**Kick-off: wheeled humanoid promotion robot**

Our events division hires out attractions to shopping centres, bank branches and trade fairs, and its own technicians keep them running. It wants a humanoid promotional robot that rolls up to guests, talks, shows a lively face, gestures with both arms and offers a touch menu. We will build 50 a year.

What it must do:

- Twelve driven axes in all, wheels included. Each hand only gestures or holds out a leaflet or small gift of 0.1 kg, also at arm's length.
- No taller than 1,400 mm, no wider than 600 mm with its arms down, and no heavier than 55 kg, so that two people can load it.
- At least 0.5 m/s on hall floors. It climbs access ramps of 1 in 12 and stands on them with the power off. Nothing fixed may catch on 15 mm cable covers. It stops before stairs.
- Eight hours on one charge at a mean 90 W. The supply is 25.6 V, to suit our chargers.
- The menu runs on the 10.1 inch display we already buy: panel 229 x 149 x 6 mm, touch glass 260 x 176 x 2 mm.
- Short knocks without damage: 150 N on the screen, 100 N on the face, 150 N on the back and on the stop control.
- Children touch it everywhere, so no moving joint may catch a finger. Guests will lean on it. It should come back onto its wheels, and I want to know the steady push at shoulder height that throws it over.
- An attendant behind it can stop all motion at once, and it restarts only on purpose. Switched off, it can be wheeled by hand.
- One technician changes the battery in ten minutes without taking the body apart.

Use is indoors and dry. Aim for 12,000 euros a robot in parts and assembly, and no more than 25,000 euros of tooling for the whole series.

Processes and suppliers are open.

---

I start with the axes, because twelve go quickly. Two wheels, a head that turns and a head that nods leave eight, so four per arm: shoulder pitch, shoulder roll, elbow and wrist. I could spend the fourth on turning the upper arm, but a wrist that turns 90° each way shows a palm or holds out a leaflet, and people notice that first. The fingers are fixed.

My weight target is 45 kg. My estimate for all the parts adds up to about 48 kg, so I calculate with 48.

**Three points on the floor**

A round base under the arms seems right. The arms hang 199 mm out and are 48 mm thick on the outside, so they need 494 mm anyway; a drum of 482 mm adds nothing. The obvious drive puts the wheels on the drum's diameter, with a castor in front and one behind. The track could then be about 400 mm, but a stiff chassis on four supports lifts a driven wheel on an uneven floor, and I would have to spring it. I take three supports instead: two 125 mm wheels 105 mm ahead of the middle and one castor behind. That far forward, the drum limits the track to 272 mm, and I pay for it in sideways stability.

So the base gets catchers 22 mm off the floor: a ball roller under the nose, and four nylon tip stops at a radius of 221 mm, screwed under the steel chassis. The drum is only a cover.

Drive: a 1 in 12 ramp asks 48 × 9.81 / 12 = 39 N, starting at 1 m/s² another 48 N, and rolling about 9 N. That is 96 N, or 3.0 N m per wheel. A 3 N m gear motor through a 20:28 belt gives about 4 N m and 0.56 m/s. Two such motors in line measure 336 mm, and between the wheels there are 234 mm. They therefore lie side by side on top of the chassis and drive down through guarded belts. Each 15 mm axle runs in two 6002 bearings. With the whole robot on one wheel, 470 N × 31.5 mm bends the axle to 45 MPa. A spring-applied brake of 2 N m on each axle holds 2 × 2 / 0.0625 = 64 N.

For stairs, drop sensors look outward 55° from plumb. A front one sits 62 mm up at a radius of 252 mm and 30° off the front. It sees the floor at 340 mm radius, which is 190 mm ahead of where the tyres touch. From 0.56 m/s, with 50 ms of delay and 1 m/s², the robot needs 185 mm.

**Arms at the edge of their torque**

Two servo sizes cover all ten upper axes: 3.4 N m rated (10.6 at stall) for the shoulders, 1.3 N m (4.1 at stall) for the rest. At stall they draw 4 × 2.4 + 6 × 0.9 = 15 A together, which sets the converter.

- Shoulder pitch: with the arm level I estimate 3.37 N m. The payload's share is 0.1 × 9.81 × 0.408 = 0.40 N m. This is why the palms are hollow.
- Shoulder roll: it ends at 75°, so 0.97 of that, 3.26 N m.
- Elbow: about 1.25 N m, estimated.
- Wrist: hand and gift weigh 0.4 kg within 40 mm of the axis, 0.16 N m.
- Head tilt: even with all 0.96 kg at the 130 mm shell it would be 1.22 N m. Pan lifts nothing.

An arm hung straight on a servo horn would load the servo's own bearings. At the shoulder a hollow steel shaft runs in two 6804 bearings 27 mm apart; the arm held out loads them with about 200 N, and the servo only turns the shaft. The roll servo sits inside the round shoulder, with its horn in front and an idler bearing behind.

For the elbow I weigh a fork against a half lap. A fork has two sliding gaps that can catch a finger. The lap has one, between flat faces 1.5 mm apart, though the steps beside it still close as the elbow bends. But a lap hangs from one side, so its bearing must take tilt. A pair of ball bearings as in the shoulder is 34 mm deep. Link, clamp ring and servo already take 41 mm, nearly all that the outer half has. A crossed roller bearing only 8 mm wide does the job. Four steel bushes on the horn slide in the hub's core and pass on nothing but torque. The wrist repeats bearing, core, bushes and servo, which saves part numbers.

**Frame, supply and leads**

Above the chassis stand four pillars, an aluminium deck for the boards, a column of slotted profile broken by a waist plate, and the shoulder plate. A 100 N knock on the face, 169 mm above the upper neck bearing, bends the 20/13 mm aluminium stalk to 26 MPa. The same knock puts 52 N m into the waist plate, which its 4.76 mm must bear.

The battery is lithium iron phosphate, 36 Ah: 922 Wh against the 720 Wh needed. It lies low on the chassis and slides out through a door in the back of the drum. The stop button, start button and main switch stand on a frame panel and look through a slot in the back cover, so that cover carries no wires. The stop drops a contactor, and only the start button brings it back. A third switch position opens the brakes for wheeling by hand.

Leads rise along the column and enter the hollow shoulder and neck shafts through side holes. Servos are chained, so one lead serves an arm.

The screen case is 288 × 206 mm round your glass. Leaning back 28°, its lower edge reaches 238 mm forward, no further than the drum.

**Skins for fifty a year**

Injection moulds for a torso and a drum would use up the tooling money. The large open shells (drum, door, two body halves, back cover) are vacuum-formed ABS, and the door comes out of the drum's tool. Head, arms, hands and sensor bezels have inside bosses or undercuts, so they are printed in PA12 and painted. The frame is laser-cut, bent, sawn, turned and milled from stock.

Assembly runs upward: axles, motors, wheels, castor and stops on the chassis; battery and deck; drum; column and shoulders; arms, built on the bench; neck; body shells and screen; head last.

**Against the brief**

- Axes: met, twelve.
- Talk and face: drawn, with two 1 W loudspeakers in the ears and lamps for eyes and mouth. Whether the voice carries in a busy hall is to be tested.
- Height: met, 1,270 of 1,400 mm. Width: met, about 535 of 600 mm with the arms hanging 4° out; a base 50 mm larger all round measures 590 mm across its sonars.
- Mass: about 48 kg by estimate, to be weighed. A steel chassis 50 mm larger all round would add nearly 5 kg and leave too little of your 55 for the larger drum and the braked servos. It must grow only in lugs above its five feet, each about 60 × 50 mm, which add about 1 kg.
- Speed: met by calculation, 0.56 m/s, to be held to 0.5 for the stairs. Ramp: torque met even at 55 kg, 110 N needed against 128 N; parked, 45 N against 64 N. The slope takes load off the front wheels, so their grip is to be worked out from the weighed robot's centre of mass.
- Cable covers: clearance met with 18 mm, under the plates that carry the brakes. Climbing their flanks, with the apron on, is to be tested.
- Stairs: to be tested. The margin is 5 mm at full speed, so the controller must be set to 0.5 m/s (the model still has 0.56), where the robot needs only 150 mm and has 40 mm to spare. Backward it sees just 40 mm past the castor, so reverse is held to 0.2 m/s.
- Payload: open with the gift in the palm, since the 1% in hand at the shoulder rests on estimated weights. Missed at the fingertips: 0.07 N m more takes shoulder pitch and elbow just past their ratings. Both need stronger servos, and so does shoulder roll, which has under 0.1 N m left for a heavier elbow with brake and gaiter. There is no room for larger servos with brakes, so upper arms, shoulders and the frame between them must grow, and the converter with the current.
- Eight hours: met by calculation, using 78% of the charge. Whether the coils of six arm brakes fit into the 90 W is to be checked. The pack has your 25.6 V; I must ask you whether your chargers' plug and current suit the three-pin socket and its 5 A fuse.
- Display: met, with a nest of 229.5 × 149.5 mm for the panel and a recess of 262.2 × 178.2 mm for the glass.
- Knocks: the neck stalk holds, 26 MPa against the 240 MPa or so at which 6061-T6 bar yields. The waist plate's stress between its offset posts is still to be calculated. At the window's edge the knock puts 100 × 0.093 = 9.3 N m on pan or tilt, whose servos stall at 4.1 N m, so they need gears rated for it or a slip clutch. The rest of the head's mounting, the screen, the back and the stop button are to be tested.
- Fingers: missed. The shoulder's gap and the elbow's flat faces stay at 1.5 mm, but the steps beside the elbow close as it bends, the 38 mm slot under the head admits a finger in front of the stalk or behind it, and a hand fits under the drum's rim. Soft gaiters must close the elbows and the neck slot, and a rubber apron the gap under the rim, with openings for drop sensors and air, and soft enough to fold over cable covers. The squeeze of a closing arm is to be measured and sets the servos' current limits.
- Leaning: to be tested. I estimate that 33 N sideways lifts a wheel, that the robot falls back from its stops, and that about 70 N throws it over; a sudden push needs less. Pushed from behind, it lands on the nose roller and rolls away. It needs an attendant in a crowd. The chassis, drum and tip stops must grow toward your 600 mm, and a fixed foot at the new front edge must replace the nose roller, in whose place it would trip the robot onto its face; the new push and weight are to be worked out.
- Stop: missed for the arms. The wheels brake, but the servos have no brakes, so raised arms sink. Shoulder and elbow servos need spring-applied brakes, weak enough for a caught guest to push the arm away; whether the gears let it give is to be tested. Restart: met, by the start button alone. Wheeling by hand: met while some charge is left to open the brakes. For an empty battery they need a hand release.
- Battery change: four door screws, the door's sensor lead, the battery's plug and a stop with two screws; the time is to be tested. Wheels and belts are worse, since the body halves come off first.
- Cost: not costed, neither the robot against your 12,000 euros nor the forming tools against your 25,000; both need quotes before release. Formed and printed shells and stock-based metalwork serve it; the larger base works against it, and so do braked, stronger arm servos, which add a third size and leave elbow and wrist fewer parts in common.

**Still open**

- The model that follows has none of these changes yet.
- Gaiters, apron, base, arm servos with the room and current they need, the neck servos' gears or slip clutch, and the brakes' hand release all hold up its release, and so do the sums, quotes and tests named above and your answer on the chargers.

design.py (build123d, millimetres) builds the pieces and their assembly, and ends with product, the parts list, where each made piece names the folder of its shop programs. Its other words: bodies: what moves as one, the first standing still; joins: how the copies of a body hold; joints: a tree, each at 0 in the pose drawn; couples: gears, screws, belts and cables; rolls: how it runs on the floor; cables: drawn only; order: each copy with the way it comes from, and how far; show: about six seconds of the product at work; along: threaded on before the wire is fixed; yearly: how many are made in a year; spec: the ratings, loads, sizes and flows of such a product; drives: what moves each axis; tools: tool points with their payload; tolerances: datums, sizes and fits that matter, by piece. Part 1 of 6:

FILE: design.py
"""Mini Ada, a wheeled promotion robot with twelve driven axes. It faces -y and its left is +x."""

import math
from collections import defaultdict
from functools import cache

from build123d import *


SPINE_Y = 8  # the neck and both shoulder axes lie in this plane
SHOULDER_X, SHOULDER_Z = 199, 890
UPPER_ARM, FOREARM = 172, 173
HEAD_Z = 1140
AXLE_Y, WHEEL_X, WHEEL_D, WHEEL_W = -105, 136, 125, 38
AXLE_Z = WHEEL_D / 2
CASTOR_Y, CASTOR_TURN = 162, 40
PAN, TILT = -5, 18
ARM_POSE = {"left": (-5, 3.5, 10, 0), "right": (3, 4, 1, 0)}  # pitch, roll, elbow, wrist
PAN_RANGE, TILT_RANGE = (-80, 80), (-12, 48)  # looking down ends where the face ring nears the stalk
PITCH_RANGE, ROLL_RANGE, ELBOW_RANGE, WRIST_RANGE = (-30, 90), (0, 75), (0, 100), (-90, 90)  # rolling in ends at the torso

# ---- Stock, walls and holes
FORMED_WALL, DRUM_WALL, PRINTED_WALL, ARM_WALL = 3.5, 3.9, 2.5, 2
THIN, SHEET, PLATE, THICK, CHASSIS_T, LINK_T, BLOCK_T, FOAM_T = 1.9, 3.04, 4.76, 6.35, 7.94, 9.53, 12.7, 6
PITCH_OF = {2.5: 0.45, 3: 0.5, 4: 0.7, 5: 0.8, 6: 1, 8: 1.25}
CORE = {2.5: 2.05, 3: 2.5, 4: 3.3, 5: 4.2, 6: 5, 8: 6.8}
CLEAR = {2.5: 2.9, 3: 3.4, 4: 4.5, 5: 5.5, 6: 6.6, 8: 9}
CLINCH_NUTS = {4: (5.4, 7.9), 5: (6.4, 8.7)}  # self-clinching nuts: hole, body
PILOT, WELL_D, BOSS_D = 2.3, 7, 11  # for thread-forming screws of 2.9
LEAD_IN, GLUE_LINE, SEAT_PLAY, SEAT_PRESS, DOWEL_PRESS, FAR = 0.5, 0.1, 0.03, 0.01, 0.02, 600
DOWEL_PLAY = 0.07  # in the plates' reamed holes, so that both dowels of a block go in at once
BUSH_HOLE = 12  # a lead's plug, 10.5 over its corners, passes it, and a slit bush goes round the lead afterwards
REAMING, REAMER_ROOM, SHADOW_GAP = 0.2, 1.5, 0.6
BEARINGS = {"6002": (15, 32, 9, 20.4), "6804": (20, 32, 7, 23.8), "F6802": (15, 24, 5, 17.9), "RB2508": (25, 41, 8, 32.2)}  # bore, outside, width, inner ring

# ---- Drum and skirt: corners of the outline as (radius, height, blend)
DRUM_R, DRUM_LOW, DRUM_TOP, DRUM_OPENING = 241, 42, 296, 360
DRUM_DRAFT = 1.1
DRUM_SHOULDER, DRUM_RIM_R = 266, 220
SKIRT_R, SKIRT_SLOPE = 216, 0.43
SKIRT_OUTLINE = [(SKIRT_R + 20 * SKIRT_SLOPE, DRUM_TOP - 20, 0), (SKIRT_R - 60 * SKIRT_SLOPE, DRUM_TOP + 60, 250), (128, 455, 150), (103, 625, 500), (103, 800, 0)]
DRUM_SCREW_R, SKIRT_SCREW_R, SKIRT_SCREW_Z = 190, 168, 312
DRUM_SCREW_ANGLES, DRUM_WASHER = (0, 45, 135, 180, 250, 290), (15, 5.3, 1.2)  # the drum is only a cover; washers ISO 7093
SKIRT_BLOCKS = {"front": (-45, 45), "rear": (150, 210)}  # degrees from the front
SONARS = [*((30 * k, 194) for k in range(12)), (0, 73)]  # degrees from the front, height
DOOR_Y, DOOR_SONARS = 188, (150, 180, 210)  # the back of the drum is a door for the battery
DOOR_SCREWS = [(180 + a, z) for a in (-34, 34) for z in (90, 232)]
LOW_PODS = [(-30, 74), (30, 74)]
FRONT_PLATE, CHARGE_SOCKET = (0, 131), (105, 86)
CAN_D, CAN_H, CAN_PITCH, LENS_D, LENS_PITCH, LENS_PLAY = 16, 12, 26, 8, 20, 0.4
RANGER = (30, 13, 8, 7)  # infrared sensor: width, height, depth, length of its lenses
LOW_POD, LOW_POD_SCREW = (52, 26, 21), 20.5
SONAR_SCREWS, SONAR_POST, SONAR_Z = [(0, -6.5), (0, 6.5)], 6, -DRUM_WALL - 1.15  # the board's ends touch the inside of the drum
LOW_POD_CHIN, LOW_POD_WAY = (26, 5.5), (0, -5)  # the chin's width and depth
# Six drop sensors look out and down, from the low pods and the tip stops, at a ring of spots that lies outside all wheels
# Forward they see an edge 190 ahead of the tyres; from the top speed of 0.56 m/s the robot stops in 185 on its ramp and 149 on its brakes, with 50 ms of delay.
# Backward they see it 40 behind the castor; in reverse and in turns the controller holds the castor to 0.2 m/s, which stops in 30.
DROP_SENSOR, DROP_AT, DROP_LEAN, DROP_WAY = (21, 9, 3), (-12, 12), 55, 14  # the lean is from plumb
SKIRT_VENT_Z, SKIRT_VENT_RINGS, SKIRT_VENT_PITCH, SKIRT_VENT_HOLE = 490, 6, 7.5, 3.5  # the round grille on the front of the skirt

# ---- Chest: rows of (height, x from, x to, front, back, fullness)
CHEST = [(z, -w, w, front, back, n) for z, w, front, back, n in (
    (630, 20, -70, 40, 2.2), (637, 39, -108, 50, 2.4), (652, 53, -129, 60, 2.6), (680, 69, -144, 72, 2.9), (715, 87, -160, 88, 3.1),
    (750, 105, -179, 104, 3.2), (785, 124, -200, 121, 3.4), (810, 137, -204, 128, 3.5), (840, 145, -193, 131, 3.6), (890, 146, -166, 131, 3.6),
    (935, 145, -137, 127, 3.6), (958, 143, -119, 119, 3.5), (975, 135, -100, 108, 3.2), (988, 114, -78, 90, 2.8), (999, 72, -48, 60, 2.3), (1005, 28, -18, 32, 2))]
PAD_X, PAD_R, SHAFT_HOLE, SHELL_BLEND, SEAM = 150, 61, 36, 6, 0.3
BODY_DRAFT, PAD_Y = 3, 2.5
BACK_Y, HUMP, HUMP_FLANGE, BACK_WINDOW = 112, (150, 146, 42), (178, 178), (126, 124)
CONTROLS_V, CONTROLS_FACE, CONTROLS_SLOT = 35, 37, (109, 43)  # the controls stand on the frame and look through a slot in the hump
STOP_AT, START_AT, SWITCH_AT = ((u, CONTROLS_V) for u in (33, 0, -28))
CONTROL_HOLE, START_HOLE, SWITCH_NOTCH = 22.3, 16.2, (3.4, 13.2)
VENTS, VENT = [(0, -12 - 12 * k) for k in range(3)], (80, 6)
WAIST_POD_Y, WAIST_POD_Z = -129, 612
WAIST_POD_SCREWS, WAIST_POD_SINK = [(-31, 0), (31, 0)], 2.5
FLANK_PANEL, FLANK_PANEL_AT, FLANK_PANEL_LEAN = (22, 22, 1), (-110, 621), 25
WAIST_POD = [(585, -30, 30, -96, 20, 3), (590, -41, 41, -121, 20, 4), (600, -48, 48, -135, 20, 5), (620, -53, 53, -137, 20, 5), (633, -54, 54, -130, 20, 4.5), (650, -52, 52, -112, 20, 3.5)]

# ---- Screen
SCREEN_AT, SCREEN_LEAN = (0, -190, 895), 28
CASE_W, CASE_H, CASE_D, CASE_R, BEZEL_T = 288, 206, 38, 7, 6
BEZEL_OPENING, GLASS, PANEL, PICTURE = (254, 170), (260, 176, 2), (229, 149, 6), (217, 136)
BEZEL_SCREWS, BEZEL_SINK_D = [(u, v) for u in (-133, 0, 133) for v in (-94, 94)], 6.72  # countersinks for ISO 10642 M3
BEZEL_FLOAT = 0.5  # each countersink is a slot, so far each way, aimed at the middle: bezel and case may shrink unlike and stay centred
CASE_SCREWS = [(u, v) for u in (-50, 50) for v in (-32, -72)]
CASE_CABLE, GASKET_T, GASKET_GAP = (0, 30), 2, 1.4
TAIL_AT, TAIL_W, TAIL_L, INSERT = (40, 86), 20, 24, (4, 5)  # the touch glass's tail; heat-set insert M3

# ---- Head, with z out of the face and y up
HEAD_R, HEAD_WALL, FACE_SEAT, WINDOW_R, FACE_R, FACE_T = 130, 2.2, 46, 93, 97, 3
EAR_D, EAR_X, EAR_HOLE, EAR_BLEND = 75, 132, 56, 5
GRILLE_D, GRILLE_RISE, GRILLE_HOLE, GRILLE_PITCH = 64, 7, 2.2, 4
RING_TOP, RING_GROOVE = 68, (103, 108, 1.2)  # the groove's radii and depth
NECK_SLOT = 38
CAMERA_AT, MICROPHONE_AT, RING_SCREWS = (0, 104), (52, -91), [(-103, -22), (103, -22)]
CAMERA_Z, MICROPHONE_Z = 49, 60
EYE_X, EYE_Y, EYE_R, PUPIL_R, DOT_D = 38, 21, 25, 13, 5.5
DOT_PLAY = 0.8  # round each pin of a light guide, so that all go into the baffle at once; the guide is glued by its flange
MOUTH_Y, MOUTH = -15, [(51, 16, 70), (42, 12, 65), (33, 9, 58)]  # arcs of (radius, lamps, degrees each way)
HEAD_SCREWS = [(x, y) for x in (-81, 81) for y in (-81, 81)]
BRIDGE_Z, BRIDGE_T, FACE_BOARD_Z, FACE_BOARD_R = 30, 3, 41, 86
FACE_BOARD_SCREWS = [(-45, 65), (45, 65), (-68, -40), (68, -40)]
FACE_PORTS = {"supply": (0, 50), "camera": (0, 74), "microphone": (36, -68), "left speaker": (73, 28), "right speaker": (-73, 28)}

# ---- Arms: x points outward, each link has its origin on its axis
CAP_R, BARREL_R, CAP_FLAT, CAP_END = 47, 54, 37, -48
BARREL_BEAD = (57, 2.5)  # the rim against the torso: radius, width
# An apron under the cap, curved about the roll axis, fills the upper arm's mouth over the whole range, so that no finger gets behind its edge
APRON_R, APRON_HALF, APRON_END = 68.5, 36, 38  # radius, half width, degrees outward from plumb
EAR_R, EAR_IN, SOCKET_GAP, SLEEVE_TOP = 34, 38, 1.5, -20
EAR_SLOPE, EAR_FACE, EAR_ROUND = 29, 45.3, 6
LAP_R, LAP_ROOM, LAP_X, LAP_GAP = 45, 48, -ARM_WALL, 1.5
UPPER_ROWS = [(-220, -30, 24, -36, 36, 2.6), (-208, -30, 38, -40, 40, 3), (-188, -30, 44, -42, 42, 3.2), (-150, -30, 46, -44, 44, 3.3), (-128, -33, 47, -46, 46, 3.3),
              (-112, -44, 48, -47, 47, 3.4), (-90, -47, 48, -48, 48, 3.4), (-30, -46, 47, -47, 47, 3.8), (0, -45, 46, -46, 46, 4), (40, -45, 45, -44, 44, 4)]
FORE_ROWS = [(-172, -29, 29, -31, 31, 2), (-163, -34, 34, -37, 37, 2.4), (-148, -38, 37, -41, 41, 2.9), (-110, -43, 41, -44, 44, 3),
             (-65, -48, 43, -45, 45, 3.1), (-20, -50, 38, -43, 43, 3.2), (20, -48, 36, -42, 42, 3.2), (38, -43, 34, -40, 40, 3), (48, -34, 30, -36, 36, 2.6)]
UPPER_WELLS = [(y, z) for y in (-34, 34) for z in (-80, -106)]
FORE_WELLS = [(y, z) for y in (-30, 30) for z in (-74, -96)]
LOOP_X, LOOP_Y, LOOP_Z, LOOP_SEAT = 12, 100, -70, 47.5  # the loop of the elbow's lead behind the shoulder
IDLER_CAP, IDLER_CAP_CIRCLE, IDLER_CAP_SEAT = (45, 29, 2), 37, 44  # flange, spigot and flange's thickness
CROSSING_R, EAR_STEP = 32, 8  # where the wrist's lead crosses the lap; step in the rear ear's split
COLLAR_D, COLLAR_H, COLLAR_BORE, COLLAR_SCREW_Z = 56, 22, 50, -14
PALM = [(-66, -29, 38, -13, 8, 4), (-54, -31, 38, -14, 15, 3.6), (-38, -31, 34, -14, 34, 3.2), (-COLLAR_H, -29, 29, -14, 56, 2.8)]
PALM_HOLLOW = [((40, 30), 10, -27, -24.5, (0, -20)), ((46, 30), 10, -42, -26, (1, -20)), ((48, 14), 6, -59, -40, (3, -29))]  # size, corner, floor, roof, middle
PALM_Y, KNUCKLE_Y, KNUCKLE_Z, FINGER_W = -29, -32, -63, 14.5
FINGERS = [(-21, 70), (-4, 74), (13, 67), (30, 57)]  # place across the hand, length
PHALANGES = [(0.42, 0), (0.31, 8), (0.27, 20)]  # share of the length, curl
HAND_PLATE, HAND_PLATE_Y, HAND_PLATE_Z = (60, 76, 5), -42, -22
HAND_PEG_D, HAND_PEG_PITCH, HAND_PEG_PLAY = 5, 24, 0.6  # two pegs place the plate, which is glued by its back

# ---- Servos: the face lies on z = 0, the horn above it, the tail toward +y
BIG_SERVO, BIG_TAIL, BIG_HORN = (40, 56, 46), 38, 35
SMALL_SERVO, SMALL_TAIL, SMALL_HORN = (28, 46, 29), 34, 20
HORN_T, BIG_CIRCLE, SMALL_CIRCLE, SERVO_THREAD = 4, 28, 14, 7
SERVO_SOCKET, BIG_SOCKETS, SMALL_SOCKET_X = (10, 5), (-34, -22), 6
BIG_BACK_HOLES = [(x, y) for x in (-14, 14) for y in (-12, 26)]
BIG_SIDE_HOLES = [(y, z) for y in (-8, 28) for z in (-12, -34)]
SMALL_FACE_HOLES = [(x, y) for x in (-10, 10) for y in (22, 30)]
SMALL_BACK_HOLES = [(x, y) for x in (-10, 10) for y in (-7, 29)]
SMALL_SIDE_HOLES = [(y, z) for y in (-6, 6) for z in (-10, -19)]

# ---- Wheel drive: x from the robot's middle, y and z from the axle
CHASSIS_Z, CHASSIS_R = 100, 218
CHASSIS_TOP = CHASSIS_Z + CHASSIS_T
BRAKE_X, OUTER_BLOCK_X, MOTOR_X, BELT_X, BELT_W = 42, 100, 66, 75, 15
INNER_BLOCK_SCREW, OUTER_BLOCK_SCREW, BRACKET_SCREW = 20, 17, 50
INNER_BLOCK_DOWEL, OUTER_BLOCK_DOWEL = 32, 8
DOWELS = {5: (16, 9), 4: (12, 7)}  # ISO 2338: length, and how deep it is pressed in
BRAKE_D, BRAKE_L, BRAKE_CIRCLE, BRAKE_BORE, MOTOR_CIRCLE, MOTOR_BOSS = 76, 32, 66, 10, 44, 32
MOTOR_TEETH, AXLE_TEETH, BELT_PITCH, BELT_CENTRES, BELT_LEAN = 20, 28, 5, 89.8, 21
MOTOR_Y, MOTOR_RISE = BELT_CENTRES * math.sin(math.radians(BELT_LEAN)), BELT_CENTRES * math.cos(math.radians(BELT_LEAN))
AXLE_D, AXLE_COLLAR, AXLE_FROM, AXLE_STEP, AXLE_TO, KEYS = 15, 19, 27, 44, 136.5, (35, 80, 126.5)
HUB_X, RIM_D, FLANGE_D, HUB_WEB, HUB_POCKET, RIM_SCREW_CIRCLE = WHEEL_X - WHEEL_W / 2, 102, 110, 20, 80, 91
MOTOR_L, PULLEY_HUB, PULLEY_SCREW = 168, 8, 3.5
TAKE_UP, GRINDING = 1.5, 0.2  # the motor slides so far each way to set the belt; stock on the brake's friction face
GUARD_X, HOOD_X, GUARD_WALL, GUARD_EAR = (62, 97), (72.5, 103), 2, 3
GUARD_SCREWS, HOOD_SCREWS = [(68, -36), (68, 56)], [(79, 60), (96, 60)]
CIRCLIPS = {15: (14.3, 1), 20: (19, 1.2)}  # groove and thickness, DIN 471
# Stance: the brakes slip at 64 N, which is 1.3 m/s2 or a slope of 1 in 8, and the castor lifts at 2.7 m/s2.
# Two wheels and one castor carry it, so a steady push of 33 N at the shoulder can lift a wheel. It then lands on the tip stops under its chassis
# at 8 to 11 degrees, short of its balance and of the drum's rim; they hold it up to about 70 N, and it falls back on its wheels.
# A push on the back sets it on its nose roller, which unloads the wheels, so that it rolls away.
ROLLER_Y, GROUND_CLEARANCE = -200, 22  # nose roller and tip stops clear a cable cover of 20 and the foot of a ramp of 1 in 8
TIP_STOPS = {"side": 90, "rear": 145}  # degrees from the front, each way
TIP_STOP_W, TIP_STOP_R, TIP_STOP_TOE, TIP_STOP_ROOT = 32, 221, 18, 40
TIP_STOP_FLANGE, TIP_STOP_SCREWS, TIP_STOP_EYE = (54, 34, 9), [(-21.5, -200), (21.5, -200)], (0, -212, 50)

# ---- Frame and electrics
BATTERY, BATTERY_Y, STRAP_W, STRAP_SCREW_X = (230, 165, 135), 48, 50, 132
BATTERY_SOCKET, BATTERY_SOCKET_Z, BATTERY_PLAY, BATTERY_STOP_SCREWS = (30, 14), 112, 1, [(-48, 17), (48, 17)]
BATTERY_PAD, BATTERY_PAD_Z, PAD_GAP = (100, 20), 21, 4
PILLARS, PILLAR_D = [(x, y) for x in (-140, 140) for y in (-15, 95)], 19.05
DECK_TOP, DECK_R = DRUM_TOP - DRUM_WALL, 200
WAIST_Z, WAIST_R = 620, 95
LOWER_POSTS = [(x, y) for x in (-40, 40) for y in (-55, 55)]
UPPER_POSTS = [(x, SPINE_Y + y) for x in (-72, 72) for y in (-28, 28)]
SHELF_TOP = SHOULDER_Z - BIG_SERVO[0] / 2
BOARD_T = 1.6
DECK_BOARD, POWER_AT, CONTROL_AT = (130, 80), (0, 116), (0, -112)
SERVO_BOARD, SERVO_BOARD_AT, SERVO_BOARD_SCREWS = (76, 60), (0, -6), (66, 50)
CONVERTER, CONVERTERS_AT = (60, 74, 30), [(-95, 48), (-95, -48)]
DRIVER, DRIVER_AT = (52, 74, 18), (95, -48)
CONTACTOR, CONTACTOR_AT = (40, 60, 45), (95, 48)
RELAY, RELAY_AT, RELAY_EARS, RELAY_PORTS = (26, 50, 30), (141, -60), [(0, -31), (0, 31)], [(0, -16), (0, 0), (0, 16)]
GROMMET, COMB_HOLE = (34, 28, 40), 36  # hole, bore and flange of the grommets in the cable ways
DECK_WAYS = [(0, 50), (153, 38), (-153, 38), (84, -120), (-84, -120)]
WAIST_WAYS, SHELF_WAYS = [(0, -62), (0, 62)], [(94, 64), (-94, 64), (0, 64)]
COMB = [(7, 9, 5), (-7, 9, 5), (10, -6, 5), (-10, -6, 5), (0, -10, 3), (0, 0, 4)]  # x, y, cable
COMB_LEADS = [("computer supply", "computer", "display supply"), ("main switch", "stop", "left bus", "right bus", "neck bus", "head")]  # front and rear comb
MODULE_EARS, BOARD_SCREWS, CHASSIS_WAYS = [(0, -42), (0, 42)], (120, 70), [(-165, 40), (165, 40), (-34, -190), (34, -190)]
COMPUTER, COMPUTER_SCREWS = (116, 44, 150), (90, 26)
COMPUTER_PORTS = {"HDMI": (-42, 15), "control USB": (-14, 13), "DC": (14, 6), "touch USB": (42, 13)}  # x, width
MODULE_PORTS, SOCKET_DEPTH = [(x, y) for x in (-10, 10) for y in (-24, 24)], 4
FRONT_PORTS, REAR_PORTS = ([(16 * (k - 3), y) for k in range(7)] for y in (-29, 29))
POWER_PORTS = {**dict(zip(("servo converter", "logic converter", "stop", "main switch", "battery", "contactor", "wheel driver"), FRONT_PORTS)),
               **dict(zip(("right brake", "motor relay", "link"), REAR_PORTS)), **dict(zip(("charge", "coil", "left brake"), REAR_PORTS[4:]))}
CONTROL_PORTS = {**dict(zip(("right drop", "right infrared", "front infrared", "waist infrared", "left sonars", "left infrared", "left drop"), FRONT_PORTS)),
                 **dict(zip(("logic rail", "head", "computer", "servo bus", "computer supply", "display supply", "wheel driver"), REAR_PORTS)), "right sonars": (-56, 0), "link": (56, 0),
                 "right side drop": (-34, -20), "right rear drop": (-22, -20), "left rear drop": (35, -20), "left side drop": (47, -20)}
SERVO_PORTS = {"servo rail": (-16, -21), "servo bus": (14, -21), "right bus": (-19, 18), "neck bus": (0, 18), "left bus": (19, 18)}

# ---- Hollow shafts of shoulders and neck, measured from their inner end
SHAFT_D, SHAFT_BORE, SHAFT_SEAT, SHAFT_HEAD, SHAFT_CIRCLE = 20, 13, 65, 31, 22
PIN_AT, SIDE_HOLE_AT, BORE_BREAK, SHAFT_STEP = 7, 21, 0.3, 4
HOUSING, HOUSING_BORE, HOUSING_LIP, HOUSING_SCREWS = (52, 40, 36), 29, 2, (40, 20)
KEEPER, KEEPER_SCREWS, KEEPER_NIP = (60, 38), [(-21, 4), (21, 4)], 0.2  # the bearings stand proud by the tolerance of their widths
# A pin in each shaft's head meets the keeper's screws 2 to 4 degrees past the range, so that no hand can wind up the leads.
END_PIN_AT, END_PIN_R, END_PIN_L, END_PINS = SHAFT_SEAT + 7.2, 9, 16, {"left": 120, "right": 60, "neck": 270}
PITCH_SERVO_X, COUPLER_D, COUPLER_T, HORN_PILOT = 61, 38, 5, 1.5
PITCH_SHAFT_X = PITCH_SERVO_X + HORN_T + COUPLER_T
CUP_D, CUP_H, CUP_FLOOR = 28, 18, 3
CUP_FLOAT, CUP_SLOT = 0.5, (4.3, 7)  # the stalk floats in its cup, whose slots only turn the cross pin: width, depth
PAN_HORN_Z = SHELF_TOP + SMALL_SERVO[2] + HORN_T
STALK_Z, STALK_TOP = PAN_HORN_Z + 6.5, 1080
NECK_YOKE, CHEEK_W, CHEEK_SCREWS = (76, 36), 32, (16, 27)
NECK_BRACKET, NECK_BRACKET_SCREWS = (53.975, 22.225), [(-18, 0), (0, 0), (18, 0)]  # a length of flat bar
BACK_BRACKET_SCREWS, BACK_BRACKET_REACH = (30, 46), 77
HUMP_Z = SHELF_TOP - THICK / 2
HUMP_SCREWS = [(side * x, up * (BACK_BRACKET_REACH + THICK / 2)) for x, up in ((56, 1), (36, -1)) for side in (-1, 1)]
SCREEN_BRACKET_SCREWS = [(x, y) for x in (-48, 48) for y in (-76, -58)]

# ---- Inside the arms
YOKE_X, YOKE_Y, YOKE_W, SERVO_SPACER = CAP_END + 3, 22, 48, 10
CAP_WELLS, CAP_SCREWS = [(0, -33), (0, 33)], [(-21, -12), (-21, 12)]
IDLER_FLANGE, IDLER_PITCH, IDLER_BORE = 30, 24, 11
IDLER_L = EAR_IN - YOKE_Y - SHEET
LINK_W, LINK_L, LINK_SINK, LINK_SCREWS = 54, 102, 3, [(y, z) for y in (-17, 17) for z in (48, 94)]
LINK_RIB, RIB_WINDOW, WRIST_LEAD_Z = 2.5, (BUSH_HOLE, 20), -112
# The head of a screw on each upper link runs between the horns of a plate on the forearm's channel, and meets them 2 degrees past the range, before the shells touch or close on the wrist's lead.
OVERRUN, ELBOW_PIN_R, ELBOW_PIN_HEAD, ELBOW_PIN_SPACER, ELBOW_PIN_WAY, LINK_EAR = 2, 32, 8.5, (8, 5.3, 8), 10, 31
ELBOW_HALF = (ELBOW_RANGE[1] - ELBOW_RANGE[0]) / 2
ELBOW_STOP, ELBOW_HORN, ELBOW_STOP_SCREWS = (20.5, 26.5, 37), 10, [(-8, -19), (8, -19)]  # radii of ring, notch and horns
# Each elbow and wrist hangs on a crossed roller bearing with both rings clamped; the servo's horn only turns it, by four bushes that slide in the hub's core.
RING_T, RING_BORE, RING_CIRCLE, WRIST_RING_D = 2.28, 36, 47.5, 53
RING_NIP, SEAT_DEPTH_BAND = 0.12, 0.02  # the split outer ring of even the narrowest RB2508 stands out of its seat
RACE_TOP = LINK_T + RING_NIP
RACE_LOW, SERVO_FACE = RACE_TOP - BEARINGS["RB2508"][2], RACE_TOP + RING_T
ELBOW_SOCKET_X = SERVO_FACE + SMALL_SERVO[2] / 2
CORE_FLANGE, CORE_GAP, HORN_GAP, HUB_CIRCLE, HUB_PILOT, DRIVE_HOLE = (30, 1.8), 0.2, 0.5, 16, (5, 3), 5
DRIVE_BUSH = (DRIVE_HOLE - SEAT_PLAY, 2.7, 3)
HUB_D, HUB_NECK, COLLAR_RECESS = 28, SMALL_SERVO[0] / 2 + 0.5, 1.5
WRIST_HUB_Z = -FOREARM - COLLAR_RECESS + HUB_NECK
WRIST_SERVO_Z, CUFF_FACE = WRIST_HUB_Z + SERVO_FACE, WRIST_HUB_Z + RACE_LOW + RING_NIP
CHANNEL_W, CHANNEL_LEG, CHANNEL_SCREWS, CHANNEL_WAY = 38, 16, [(0, -56), (0, -80)], -108
# One housing carries the wrist's bearing and its servo. Its tenon is screwed between the channel's legs, and the forearm's shell is only a cover round it.
WRIST_HOUSING_R, CUFF_PILOT, CUFF_PLAY = 27, 4, 0.3
TENON, TENON_R, TENON_X, TENON_SCREWS = (9, CHANNEL_W - 2 * THIN - 0.1, 26), 2, -24, (7, 20)
YOKE_SIDE = NECK_YOKE[0] / 2
CHEEK_X = (YOKE_SIDE + HORN_T, -YOKE_SIDE - SHEET - IDLER_L - 1)
BRIDGE_SCREWS = [(x + math.copysign(reach, x), 0) for x in CHEEK_X for reach in CHEEK_SCREWS]

# ---- Units as sold: key, castor, nose roller, standoff, charging socket, spring pin, stop and start button, loudspeaker, main switch, strain relief
KEY_SIZES = {10: (3, 10, 1.8, 1.4), 15: (5, 16, 3, 2.3)}  # DIN 6885, by shaft: width and height, length, depth in the shaft and in the hub
KEY_CHAMFER = 0.3  # chamfer of the long edges
CASTOR_D = 75  # wheel diameter
CASTOR_W = 25  # tread width
CASTOR_H = 100  # total height, floor to plate top
CASTOR_PL = 77  # plate length
CASTOR_PW = 67  # plate width
CASTOR_PT = 2.5  # plate thickness
CASTOR_HX = 61.5  # bolt holes apart, along the plate's length
CASTOR_HY = 51.5  # bolt holes apart, along its width
CASTOR_HOLE = 8.2  # bolt hole
CASTOR_OFF = 30  # axle behind the swivel axis
CASTOR_HUB = 32  # hub length, between the fork's legs
CASTOR_AXLE = 8  # axle bolt
CASTOR_T = 2.5  # fork sheet thickness
CASTOR_RACE = 50  # diameter of the swivel bearing
CASTOR_RH = 9  # height of the swivel bearing
ROLLER_BALL = 40  # ball diameter
ROLLER_CUP = 56  # cup diameter
ROLLER_H = 47  # from the seat to the ball's lowest point
ROLLER_LIP = 33.4  # from the seat to the cup's lower edge
ROLLER_STEM = 8  # stem thread: M
ROLLER_L = 15  # stem length
STANDOFF_M = 3  # both threads, major diameter
STANDOFF_PITCH = 0.5  # thread pitch
STANDOFF_L = 10  # length of the hexagon, the height that it gives
STANDOFF_STUD = 6  # stud length
STANDOFF_AF = 5.5  # width across flats
STANDOFF_DEPTH = 6  # female thread depth
RB2508_D = 25  # bore
RB2508_OD = 41  # outer diameter
RB2508_B = 8  # width
RB2508_PITCH = 32.7  # rollers' circle
RB2508_ROLLER = 3.0  # roller diameter, about
RB2508_SEAM = 41  # diameter at which the split shows
GX_RING = 3  # pins on the circle
GX_MID = 0  # pins in the middle, 0 or 1
GX_PC = 7.6  # pins' circle
GX_PIND = 2  # pin diameter
GX_THREAD = 16  # thread, pitch 1 mm
GX_FRONT = 11.5  # from the panel's back to the front end
GX_FLANGE = 19  # flange diameter
GX_FT = 2.5  # flange thickness
GX_REAR = 16  # diameter behind the flange
GX_BACK = 7.5  # from the panel's back to the insert's end
GX_CUP = 4.5  # length of the solder cups
GX_L = 23.5  # length overall
GX_INSIDE = 13.2  # bore for the plug
GX_NUT = 18  # nut across flats
GX_NUTT = 2  # nut thickness
PIN_D = 4  # nominal diameter: that of the drilled hole
PIN_WALL = 0.8  # wall thickness
PIN_CHAMFER = 0.75  # length of the tapered ends
PIN_SLOT = 0.48  # slot width, fitted
STOP_D = 22  # threaded body in the hole
STOP_COLLAR = 29.5  # collar diameter
STOP_COLLAR_H = 11  # collar height
STOP_HEAD = 40  # mushroom head diameter
STOP_HEAD_H = 19  # head height
STOP_RISE = 39  # head's top above the panel, without a key
STOP_TRAVEL = 5  # travel to the latch
STOP_KEY_D = 0  # lock barrel in the head, 0 for twist release
STOP_PANEL = 2  # panel thickness that it is drawn for
STOP_MAX_PANEL = 5  # thickest panel
STOP_NUT = 29  # fixing ring diameter
STOP_NUT_H = 6  # fixing ring height
STOP_DEEP = 47  # depth behind the panel's front, without solder tabs
STOP_BLOCK_W = 10  # width of one contact block
STOP_BLOCK_L = 38  # length of the contact blocks
STOP_BLOCKS = 2  # contact blocks side by side
STOP_SCREW = 5.5  # head of a terminal screw, turned from behind (0: solder tabs)
STOP_TERM_W = 0  # solder tab's width (0: screw terminals)
STOP_TERM_T = 0  # solder tab's thickness
STOP_TERM_L = 0  # solder tab's length
START_BARREL = 16  # barrel thread, major diameter
START_HEAD = 18  # head diameter
START_HEAD_H = 2  # head height
START_BUTTON = 12  # button diameter
START_RAISE = 0.3  # how far the button stands above the head
START_TRAVEL = 2.5  # button travel
START_THREAD_L = 15  # threaded length behind the panel's front
START_DEPTH = 26  # depth behind the panel's front, without the tabs
START_TABS = [(-4, 0), (0, 0), (4, 0)]  # tabs' places, x and y
START_TAB_L = 7  # tab length
START_NUT = 18  # nut across flats
START_PANEL = 2  # panel thickness for which the nut is drawn
SPEAKER_D = 50  # outside diameter
SPEAKER_H = 16  # depth over all
SPEAKER_RIM = 3  # width of the gasket on the rim
SPEAKER_RIM_H = 1  # gasket thickness
SPEAKER_TRAY = 8  # basket depth, rim to floor
SPEAKER_FLOOR = 39  # diameter of the basket's floor
SPEAKER_CUP = 25  # magnet cup diameter
SPEAKER_VENT = 5  # vents in the floor
SWITCH_REACH = 14  # handle's length from the axis to its pointer end
SWITCH_BEZEL = 30  # bezel diameter
SWITCH_RIM = 9  # bezel height above the panel
SWITCH_FACE = 23  # diameter of the turning part in the bezel
SWITCH_TALL = 25  # highest point above the panel
SWITCH_DRAWN = 45  # pointer as drawn, left of upright
SWITCH_PANEL = 2  # panel thickness that the nut is drawn for
SWITCH_BLOCKS = 2  # contact blocks: one in the middle, or two left and right of it
SWITCH_DEPTH = 45  # depth behind the panel's front, without wires
RELIEF_HOLE = 8  # panel hole, diameter
RELIEF_FLATS = 7.3  # panel hole, across its two flats
RELIEF_PANEL = 1.6  # thickest panel; the thinnest is 0.8
RELIEF_HEAD = 11  # head, largest width
RELIEF_HEAD_T = 4.8  # head stands out from the panel
RELIEF_LENGTH = 12  # length in all
RELIEF_CORD_W = 3.8  # cord width
RELIEF_CORD_H = 3.8  # cord height; equal to the width if round


# ---------------------------------------------------------------- Features that the pieces share
ON_BASE = (Align.CENTER, Align.CENTER, Align.MIN)
CENTRE = ((0, 0),)
CUT, KEEP = Mode.SUBTRACT, Mode.INTERSECT


def ring_of(diameter, count, start=0):
    return [(diameter / 2 * math.cos(a), diameter / 2 * math.sin(a)) for a in (math.radians(start + 360 * k / count) for k in range(count))]


def pair(pitch, y=0):
    return [(-pitch / 2, y), (pitch / 2, y)]


def corners(across, along, centre=(0, 0)):
    return [(centre[0] + i * across / 2, centre[1] + j * along / 2) for i in (-1, 1) for j in (-1, 1)]


def boss(d, low, high, at=CENTRE, on=Plane.XY, mode=Mode.ADD):
    """Cylinders at points of a plane, from low to high along its normal."""
    with Locations(on.offset(low)), Locations(*at):
        Cylinder(d / 2, high - low, align=ON_BASE, mode=mode)


def hole(d, low=-FAR, high=FAR, at=CENTRE, on=Plane.XY):
    boss(d, low, high, at, on, CUT)


def tapped(size, depth, at, on):
    """Blind threads below a face, drilled three pitches deeper."""
    hole(size, -depth, 0, at, on)
    hole(CORE[size], -depth - 3 * PITCH_OF[size], 0, at, on)


def dowel_holes(size, at, on):
    """Blind holes below a face, reamed for pressed dowels."""
    depth = DOWELS[size][1]
    hole(size - DOWEL_PRESS, -depth, 0, at, on)
    hole(size - REAMING, -depth - REAMER_ROOM, 0, at, on)


def block(x=(-FAR, FAR), y=(-FAR, FAR), z=(-FAR, 3 * FAR), mode=Mode.ADD, on=Plane.XY):
    with Locations(on), Locations((x[0], y[0], z[0])):
        Box(x[1] - x[0], y[1] - y[0], z[1] - z[0], align=(Align.MIN,) * 3, mode=mode)


def pad(size, radius, low, high, at=CENTRE, on=Plane.XY, mode=Mode.ADD):
    """Rounded rectangles, extruded from low to high."""
    with BuildSketch(on.offset(low)) as shape, Locations(*at):
        RectangleRounded(size[0], size[1], radius)
    extrude(shape.sketch, high - low, dir=on.z_dir, mode=mode)


def slots(width, travel, angle, at, on):
    """Through slots, in which a screw of this width moves by travel each way."""
    with BuildSketch(on) as shape, Locations(*at):
        SlotCenterToCenter(2 * travel, width, rotation=angle)
    extrude(shape.sketch, 10, both=True, mode=CUT)


def outline(points, on=Plane.XY):
    """A closed sketch through (x, y) or (x, y, corner radius)."""
    clockwise = sum(a[0] * b[1] - a[1] * b[0] for a, b in zip(points, [*points[1:], points[0]])) < 0
    with BuildSketch(on) as shape:
        Polygon(*[p[:2] for p in (points[::-1] if clockwise else points)], align=None)
        for x, y, radius in (p for p in points if len(p) > 2 and p[2]):
            fillet(shape.vertices().sort_by_distance((x, y, 0))[0], radius)
    return shape.sketch


def prism(points, low, high, on=Plane.XY, mode=Mode.ADD):
    extrude(outline(points, on.offset(low)), high - low, dir=on.z_dir, mode=mode)


def turned(profile, mode=Mode.ADD):
    """A profile of (radius, z), revolved about z."""
    revolve(outline(profile, Plane.XZ), Axis.Z, mode=mode)


def angle_section(foot, leg, t):
    """Sheet bent at an inside radius of one thickness, with its heel at the origin."""
    return [(0, 0, 2 * t), (foot, 0), (foot, t), (t, t, t), (t, leg), (0, leg)]


def even(rows, count):
    """Rows at even steps, on curves that pass through the given ones and never overshoot them."""
    steps = [math.hypot(b[0] - a[0], max(abs(v - u) for u, v in zip(a[1:5], b[1:5]))) for a, b in zip(rows, rows[1:])]
    rates = [[(v - u) / h for u, v in zip(a, b)] for a, b, h in zip(rows, rows[1:], steps)]
    slopes = [rates[0], *([2 * p * q / (p + q) if p * q > 0 else 0 for p, q in zip(a, b)] for a, b in zip(rates, rates[1:])), rates[-1]]
    out = []
    for i in range(count):
        s, k = i * sum(steps) / (count - 1), 0
        while k < len(steps) - 1 and s > steps[k]:
            s, k = s - steps[k], k + 1
        t, h = s / steps[k], steps[k]
        out.append([(1 + 2 * t) * (1 - t) ** 2 * a + t * (1 - t) ** 2 * h * p + t * t * (3 - 2 * t) * b + t * t * (t - 1) * h * q
                    for a, b, p, q in zip(rows[k], rows[k + 1], slopes[k], slopes[k + 1])])
    return out


def sculpted(rows, wall=0.0, count=16, around=28, draft=0):
    """A smooth upright loft through rows; fullness 2 is an ellipse, 4 nearly square. With wall: the room inside it."""
    rings = []
    for z, x0, x1, y0, y1, n in even(rows, count):
        spokes = [(c, s, (abs(c) ** n + abs(s) ** n) ** (-1 / n)) for c, s in ring_of(2, around, 90 + 720 / around)]
        ring = [((x1 if c > 0 else -x0) * c * r, (y1 if s > 0 else -y0) * s * r) for c, s, r in spokes]
        rings.append([Vector(x - (x / x1) ** 5 * abs(y) * math.tan(math.radians(draft)), y, z) for x, y in ring])
    sections = []
    for i, ring in enumerate(rings):
        below, above = rings[max(i - 1, 0)], rings[min(i + 1, count - 1)]
        points = [p - (ring[(k + 1) % around] - ring[k - 1]).cross(above[k] - below[k]).normalized() * wall for k, p in enumerate(ring)]
        if i in (0, count - 1):
            level = sum(p.Z for p in points) / around
            points = [Vector(p.X, p.Y, level) for p in points]
        sections.append(Wire([Edge.make_spline(points, periodic=True, parameters=list(range(around + 1)))]))
    return Solid.make_loft(sections)


def spun(profile, wall=0.0, start=90, sweep=360):
    """A solid of revolution from its outline. With wall: the room inside it."""
    with BuildPart() as solid:
        with BuildSketch(Plane.XZ.rotated((0, 0, start))) as half:
            add(outline([*profile, *((-r, z, blend) for r, z, blend in reversed(profile))]))
            if wall:
                offset(amount=-wall, kind=Kind.INTERSECTION)
            split(bisect_by=Plane.YZ)
        revolve(half.sketch, Axis.Z, sweep)
    return solid.part


def drum_radius(z):
    return DRUM_R - (z - DRUM_LOW) * math.tan(math.radians(DRUM_DRAFT))


def on_drum(angle, z):
    """A place on the drum's wall, with z outward and y up."""
    return Rot(0, 0, angle) * Pos(0, -drum_radius(z), z) * Rot(90 - DRUM_DRAFT, 0, 0)


def skirt_vents():
    """The grille's holes, each square to the skirt, with z outward."""
    flank, places = outline([*SKIRT_OUTLINE, (0, SKIRT_OUTLINE[-1][1]), (0, SKIRT_OUTLINE[0][1])]).wire(), []
    for x, rise in (p for k in range(SKIRT_VENT_RINGS + 1) for p in ring_of(2 * SKIRT_VENT_PITCH * k, max(6 * k, 1))):
        z = SKIRT_VENT_Z + rise
        r, above = (max(hit.X for edge in flank.edges() for hit in edge.intersect(Axis((0, height, 0), (1, 0, 0))) or []) for height in (z, z + 1))
        places.append(Rot(0, 0, math.degrees(math.asin(x / r))) * Pos(0, -r, z) * Rot(90 - math.degrees(math.atan(r - above)), 0, 0))
    return places


def on_skirt(angle):
    return Rot(0, 0, angle) * Pos(0, (SKIRT_SCREW_Z - DRUM_TOP) * SKIRT_SLOPE - SKIRT_R, SKIRT_SCREW_Z) * Rot(90 - math.degrees(math.atan(SKIRT_SLOPE)), 0, 0)


SCREEN = Location(SCREEN_AT, (90 - SCREEN_LEAN, 0, 0))
BACK = Plane((0, BACK_Y, HUMP_Z), (-1, 0, 0), (0, 1, 0)).location
POD_FACE = Plane((0, WAIST_POD_Y, WAIST_POD_Z), (1, 0, 0), (0, -1, 0))
BIG_HORN_HOLES, SMALL_HORN_HOLES, SHAFT_HOLES = ring_of(BIG_CIRCLE, 8, 22.5), ring_of(SMALL_CIRCLE, 4, 45), ring_of(SHAFT_CIRCLE, 4, 45)
IDLER_CAP_HOLES = ring_of(IDLER_CAP_CIRCLE, 4, 45)
HUB_HOLES, ELBOW_RING_HOLES, WRIST_RING_HOLES = ring_of(HUB_CIRCLE, 4), ring_of(RING_CIRCLE, 4, 45), ring_of(RING_CIRCLE, 6, 30)
ELBOW_PINS = {side: ring_of(2 * ELBOW_PIN_R, 1, 270 + turn)[0] for side, turn in (("left", -ELBOW_HALF), ("right", ELBOW_HALF))}
SONAR_SEATS = [on_drum(*spot) for spot in SONARS]
DRUM_SCREWS = [ring_of(2 * DRUM_SCREW_R, 1, angle)[0] for angle in DRUM_SCREW_ANGLES]


# ---------------------------------------------------------------- Drum and its fittings
DRUM_SHARE, DOOR_SHARE = (-FAR, DOOR_Y - SEAM), (DOOR_Y + SEAM, FAR)
DOOR_BLUNT = 0.1  # the door's sawn edge is deburred
LOW_POD_SENSOR = Location((0, *DROP_AT), (90 + DRUM_DRAFT - DROP_LEAN, 0, 0))


def drum_skin(wall=0.0):
    low = DRUM_LOW - 15
    return spun([(drum_radius(low), low, 0), (drum_radius(DRUM_SHOULDER), DRUM_SHOULDER, 45), (DRUM_RIM_R, DRUM_TOP, 8)], wall, 45)


@cache
def drum_shell():
    with BuildPart() as drum:
        add(drum_skin())
        add(drum_skin(DRUM_WALL), mode=CUT)
        block(z=(0, DRUM_LOW), mode=CUT)
        hole(DRUM_OPENING)
        hole(CLEAR[5], at=DRUM_SCREWS)
        for spot in DOOR_SCREWS:
            hole(CLEAR[4], -8, 2, on=Plane(on_drum(*spot)))
        for spot in SONARS:
            hole(CAN_D + 0.5, -8, 2, pair(CAN_PITCH), Plane(on_drum(*spot)))
            hole(SONAR_POST + 0.5, -8, 2, SONAR_SCREWS, Plane(on_drum(*spot)))
        for spot in LOW_PODS:
            hole(CLEAR[3], -8, 2, pair(2 * LOW_POD_SCREW), Plane(on_drum(*spot)))
            hole(CAN_D + 0.5, -8, 2, [LOW_POD_WAY], Plane(on_drum(*spot)))
        hole(LENS_D + 0.5, -8, 2, pair(LENS_PITCH), Plane(on_drum(*FRONT_PLATE)))
        hole(16.5, -8, 2, on=Plane(on_drum(*CHARGE_SOCKET)))  # GX16 panel socket
    return drum.part


def share_of(whole, span):
    with BuildPart() as share:
        add(whole)
        block(y=span, mode=KEEP)
    return share.part


def make_drum():
    return share_of(drum_shell(), DRUM_SHARE)


def make_battery_door():
    outline = share_of(drum_skin(DOOR_BLUNT), DOOR_SHARE).faces().sort_by(Axis.Y)[0]
    with BuildPart() as door:
        add(drum_shell())
        extrude(outline, DRUM_R, dir=(0, 1, 0), mode=KEEP)
    return door.part


def make_door_block():
    """Glued inside the drum, it reaches behind the door to a screw at the origin"""
    radius = drum_radius((DOOR_SCREWS[0][1] + DOOR_SCREWS[1][1]) / 2)
    with BuildPart() as lug:
        pad((50, 24), 3, -DRUM_WALL - 11, 0, [(15, 0)])
        boss(2 * (radius - DRUM_WALL - 0.4 * GLUE_LINE), -FAR, FAR, [(0, -radius)], Plane.XZ, KEEP)
        hole(3.3)
    return lug.part


def trim_ring():
    out, low = DRUM_R + GLUE_LINE, DRUM_LOW
    inner = drum_radius(low + 7) - DRUM_WALL - GLUE_LINE
    with BuildPart() as trim:
        turned([(inner, low), (out, low), (out, low + 10), (out + 3, low + 10, 2.5), (out + 3, low - 2, 3), (inner - 1.5, low - 2, 2), (inner - 1.5, low + 7), (inner, low + 7)])
    return trim.part


def make_edge_trim():
    return share_of(trim_ring(), DRUM_SHARE)


def make_door_trim():
    return share_of(trim_ring(), DOOR_SHARE)


def seat_on_drum(z, gap=GLUE_LINE / 4):
    """Hollows the back of a fitting to the drum's curve."""
    hole(2 * drum_radius(z), at=[(0, gap - drum_radius(z))], on=Plane.XZ)


def make_sonar_bezel():
    with BuildPart() as bezel:
        pad((52, 25), 11, -3, 2.5)
        fillet(bezel.edges().group_by(Axis.Z)[-1], 1.5)
        seat_on_drum(SONARS[0][1], 0.7 * GLUE_LINE)
        hole(CAN_D + 0.4, at=pair(CAN_PITCH))
        boss(SONAR_POST, SONAR_Z, 1, SONAR_SCREWS)  # the sensor is screwed to these, through the drum
        hole(PILOT, SONAR_Z, 1, SONAR_SCREWS)
    return bezel.part


def make_front_plate():
    with BuildPart() as plate:
        pad((62, 32), 4, -4, 3)
        fillet(plate.edges().group_by(Axis.Z)[-1], 1)
        seat_on_drum(FRONT_PLATE[1])
        hole(LENS_D + LENS_PLAY, at=pair(LENS_PITCH))
    return plate.part


def ranger_pocket(face):
    """Room for an infrared sensor that comes from behind and looks out of a face."""
    pad((RANGER[0] + 0.4, RANGER[1] + 0.4), 0.5, -40, -RANGER[3], on=face, mode=CUT)
    hole(LENS_D + LENS_PLAY, -10, 5, pair(LENS_PITCH), face)
    pad((34, 15), 3, -3, 5, on=face, mode=CUT)


def drop_pocket(eye):
    """Room for a drop sensor that comes from the side to which it looks."""
    pad((DROP_SENSOR[0] + 0.4, DROP_SENSOR[1] + 0.4), 0.3, -DROP_SENSOR[2] / 2, FAR, on=eye, mode=CUT)


def make_low_pod():
    (width, depth), (y, z) = LOW_POD_CHIN, DROP_AT
    under = -LOW_POD[1] / 2 - depth
    with BuildPart() as pod:
        pad(LOW_POD, 4, -3, LOW_POD[2])
        fillet(pod.edges().group_by(Axis.Z)[-1], 2.5)
        prism([(y, -3), (under, -3), (under, z - 1), (y, z + 3.5)], -width / 2, width / 2, Plane.YZ)
        seat_on_drum(LOW_PODS[0][1])
        ranger_pocket(Plane.XY.offset(LOW_POD[2]))
        hole(PILOT, -3, 11, pair(2 * LOW_POD_SCREW))
        drop_pocket(Plane(LOW_POD_SENSOR))
        block((-DROP_WAY / 2, DROP_WAY / 2), (y - 2, 0), (-FAR, z + 1), CUT)
    return pod.part

# ---------------------------------------------------------------- Body shells
@cache
def body_skin(half, wall=0.0):
    """Skirt, chest and shoulder pads of the "front" or "rear" half. With wall: the room inside."""
    x, r, way = PAD_X - wall, PAD_R - 0.5 * wall, 1 if half == "rear" else -1
    with BuildPart() as body:
        add(sculpted(CHEST, wall, 36, 42, BODY_DRAFT))
        block(y=(-150, 200), z=(-CASE_D - wall, 100), on=Plane(SCREEN), mode=CUT)  # seat of the screen
        block(y=(BACK_Y - wall, FAR), mode=CUT)  # seat of the hump
        fillet([edge for seat in body.faces().filter_by(GeomType.PLANE).sort_by(SortBy.AREA)[-2:] for edge in seat.edges()], SHELL_BLEND - wall)
        block(z=(-wall, 50), on=Plane(Location((0, 0, CHEST[-1][0] - 0.2), (-way * BODY_DRAFT, 0, 0))), mode=CUT)  # the flat round the neck
        for side in (1, -1):
            plane = Plane((0, PAD_Y, SHOULDER_Z), (side, 0, 0), (0, 0, side))
            plane = Plane(Pos(side * PAD_X, 0, 0) * Rot(0, 0, side * way * BODY_DRAFT) * Pos(-side * PAD_X, 0, 0) * plane.location)
            revolve(outline([(x - 26, 0), (x, 0), (x, r, SHELL_BLEND - wall), (x - 26, r + 17)], plane), Axis(plane.origin, plane.x_dir))
        block(y=(-SEAM / 2, FAR) if half == "front" else (-FAR, SEAM / 2), mode=CUT)
        add(spun(SKIRT_OUTLINE, wall, 180 if half == "front" else 0, 180).moved(Pos(0, way * SEAM / 2, 0)))
    return body.part


def body_shell(half):
    with BuildPart() as shell:
        add(body_skin(half))
        add(body_skin(half, FORMED_WALL), mode=CUT)
        block(z=(0, DRUM_TOP + SEAM), mode=CUT)
        hole(SHAFT_HOLE, at=[(SPINE_Y, SHOULDER_Z)], on=Plane.YZ)
        hole(SHAFT_HOLE, SHOULDER_Z, HEAD_Z, [(0, SPINE_Y)])
    return shell.part


def make_body_front():
    vents = skirt_vents()
    with BuildPart() as front:
        add(body_shell("front"))
        hole(CLEAR[5], -CASE_D - 6, 0, CASE_SCREWS, Plane(SCREEN))
        hole(24, -CASE_D - 6, 0, [CASE_CABLE], Plane(SCREEN))
        hole(PILOT, -40, 0, WAIST_POD_SCREWS, POD_FACE)
        hole(10, -40, 0, on=POD_FACE)
        with Locations(*vents):
            Cylinder(SKIRT_VENT_HOLE / 2, 4 * FORMED_WALL, mode=CUT)
    return front.part


def make_body_rear():
    with BuildPart() as rear:
        add(body_shell("rear"))
        pad(BACK_WINDOW, 15, -8, 2, on=Plane(BACK), mode=CUT)
        hole(CLEAR[4], -8, 2, HUMP_SCREWS, Plane(BACK))
        for angle in SKIRT_BLOCKS["rear"]:
            hole(CLEAR[4], -8, 2, on=Plane(on_skirt(angle)))
    return rear.part


def hump_skin(wall=0.0):
    """The hump, with its flange's face on z = 0. With wall: the room inside."""
    lean = math.tan(math.radians(8))
    with BuildPart() as hump:
        for z in (-1, HUMP[2] - wall):
            less = wall + z * lean
            with BuildSketch(Plane.XY.offset(z)):
                RectangleRounded(HUMP[0] - 2 * less, HUMP[1] - 2 * less, 30 - less)
        loft(ruled=True)
        fillet(hump.edges().group_by(Axis.Z)[-1], 12 - wall)
    return hump.part


def make_hump():
    with BuildPart() as hump:
        add(hump_skin())
        pad(HUMP_FLANGE, 30, 0, FORMED_WALL)
        add(hump_skin(FORMED_WALL), mode=CUT)
        block(z=(-5, 0), mode=CUT)
        hole(CLEAR[4], at=HUMP_SCREWS)
        with BuildSketch(Plane.XY.offset(HUMP[2])):
            with Locations(*VENTS):
                SlotOverall(*VENT)
            with Locations((0, CONTROLS_V)):
                SlotOverall(*CONTROLS_SLOT)
        extrude(amount=-2 * FORMED_WALL, mode=CUT)
    return hump.part


def make_waist_pod():
    with BuildPart() as panels:  # a sunk panel on each flank
        pad(FLANK_PANEL, 3, -70, 70, on=Plane(Pos(0, *FLANK_PANEL_AT) * Rot(FLANK_PANEL_LEAN, 0, 0) * Plane.YZ.location))
        add(sculpted(WAIST_POD, FLANK_PANEL[2], 12, 36), mode=CUT)
    with BuildPart() as pod:
        add(sculpted(WAIST_POD, count=12, around=36))
        add(panels.part, mode=CUT)
        block(y=(WAIST_POD_Y, -60), mode=KEEP)
        add(spun(SKIRT_OUTLINE, -0.2), mode=CUT)
        add(sculpted(CHEST, -0.7, 36, 42, BODY_DRAFT), mode=CUT)
        hole(172, 628, 660, [(0, -20)])  # relief for the crease under the chest
        ranger_pocket(POD_FACE)
        hole(CLEAR[3], at=WAIST_POD_SCREWS, on=POD_FACE)
        hole(WELL_D, -WAIST_POD_SINK, FAR, WAIST_POD_SCREWS, POD_FACE)
    return pod.part


def make_skirt_block():
    """Stands on the deck, reaches over the drum's flange and meets the inside of the skirt"""
    with BuildPart() as foot:
        prism([(10 - SKIRT_SCREW_R, DECK_TOP), (-SKIRT_SCREW_R - 10, DECK_TOP), (-SKIRT_SCREW_R - 10, DRUM_TOP + 5), (-SKIRT_R, DRUM_TOP + 5), (-SKIRT_R, SKIRT_SCREW_Z + 8),
               (-SKIRT_SCREW_R - 18, SKIRT_SCREW_Z + 8), (-SKIRT_SCREW_R - 7, DECK_TOP + 14), (10 - SKIRT_SCREW_R, DECK_TOP + 14)], -10, 10, Plane.YZ)
        add(spun(SKIRT_OUTLINE, FORMED_WALL - GLUE_LINE / 2), mode=KEEP)
        hole(CLEAR[5], at=[(0, -SKIRT_SCREW_R)])
        hole(3.3, -15, 0, on=Plane(on_skirt(0)))
    return foot.part


def make_seam_tab():
    """Bridges the seam inside the waist"""
    inside = SKIRT_OUTLINE[-1][0] - FORMED_WALL - GLUE_LINE / 2
    with BuildPart() as tab:
        boss(2 * inside, 0, 45)
        hole(2 * (inside - PRINTED_WALL))
        block(x=(0, FAR), y=(-22, 10), mode=KEEP)
    return tab.part


# ---------------------------------------------------------------- Screen, with the bezel's face on z = 0
GLASS_Z = -BEZEL_T + GASKET_GAP
PANEL_Z = -BEZEL_T - PANEL[2]
CASE_FLOOR = PRINTED_WALL + 1 - CASE_D  # the case stands on four feet, clear of the formed seat
CASE_RIB, CASE_RIBS = (4, 14), [(0, v + step) for _, v in CASE_SCREWS[:2] for step in (-8, 8)]  # ribs carry a leaning hand to the feet


def make_screen_case():
    with BuildPart() as case:
        pad((CASE_W, CASE_H), CASE_R, CASE_FLOOR - PRINTED_WALL, -BEZEL_T)
        fillet(case.edges().group_by(Axis.Z)[0], 3)
        boss(14, -CASE_D, CASE_FLOOR, CASE_SCREWS)
        pad((CASE_W - 2 * PRINTED_WALL, CASE_H - 2 * PRINTED_WALL), CASE_R - PRINTED_WALL, CASE_FLOOR, 0, mode=CUT)
        pad((150, 72), 12, -FAR, FAR, [CASE_CABLE], mode=CUT)
        pad((CASE_W - PRINTED_WALL, CASE_RIB[0]), 1, CASE_FLOOR, CASE_FLOOR + CASE_RIB[1], CASE_RIBS)
        pad((10, 16), 3, CASE_FLOOR, -BEZEL_T, BEZEL_SCREWS)
        hole(INSERT[0], -BEZEL_T - INSERT[1] - 2, 0, BEZEL_SCREWS)
        boss(16, CASE_FLOOR, -BEZEL_T, corners(PANEL[0] - 4, PANEL[1] - 4))  # nests for the panel's corners
        pad((PANEL[0] + 0.5, PANEL[1] + 0.5), 0.5, PANEL_Z, 0, mode=CUT)
        hole(CLEAR[5], at=CASE_SCREWS)
    return case.part


def make_screen_bezel():
    with BuildPart() as bezel:
        pad((CASE_W, CASE_H), CASE_R, -BEZEL_T, 0)
        fillet(bezel.edges().group_by(Axis.Z)[-1], 3)
        pad(BEZEL_OPENING, 5, -FAR, FAR, mode=CUT)
        chamfer(bezel.faces().sort_by(Axis.Z)[-1].inner_wires()[0].edges(), 1.2)
        pad((GLASS[0] + 2.2, GLASS[1] + 2.2), 3, -BEZEL_T, GLASS_Z + GLASS[2], mode=CUT)
        for u, v in BEZEL_SCREWS:
            outward = math.degrees(math.atan2(v, u))
            slots(CLEAR[3], BEZEL_FLOAT, outward, [(u, v)], Plane.XY)
            with BuildSketch() as mouth, Locations((u, v)):
                SlotCenterToCenter(2 * BEZEL_FLOAT, BEZEL_SINK_D, rotation=outward)
            extrude(mouth.sketch, (CLEAR[3] - BEZEL_SINK_D) / 2, taper=45, mode=CUT)
    return bezel.part


def make_screen_gasket():
    with BuildPart() as gasket:
        pad((GLASS[0] + 2, GLASS[1] + 2), 3, 0, GASKET_T)
        pad(PICTURE, 1, 0, GASKET_T, mode=CUT)
        pad((TAIL_W + 4, 12), 1, 0, GASKET_T, [TAIL_AT], mode=CUT)
    return gasket.part


# ---------------------------------------------------------------- Head
EYE_DOTS = ring_of(2 * EYE_R, 20)
PUPIL_DOTS = [*pair(10), *ring_of(2 * PUPIL_R, 8)]
EYES = pair(2 * EYE_X, EYE_Y)
MOUTH_ARCS = [[(r * math.sin(a), MOUTH_Y - r * math.cos(a)) for a in (math.radians(spread * (2 * k / (count - 1) - 1)) for k in range(count))] for r, count, spread in MOUTH]
MOUTH_DOTS = [dot for arc in MOUTH_ARCS for dot in arc]


def screw_wells(at, on):
    """Wells, clearance holes and pilots for screws that cross a shell's split, which is the plane, from below."""
    hole(WELL_D, -FAR, -3, at, on)
    hole(CLEAR[3], -3, 0, at, on)
    hole(PILOT, 0, 12, at, on)
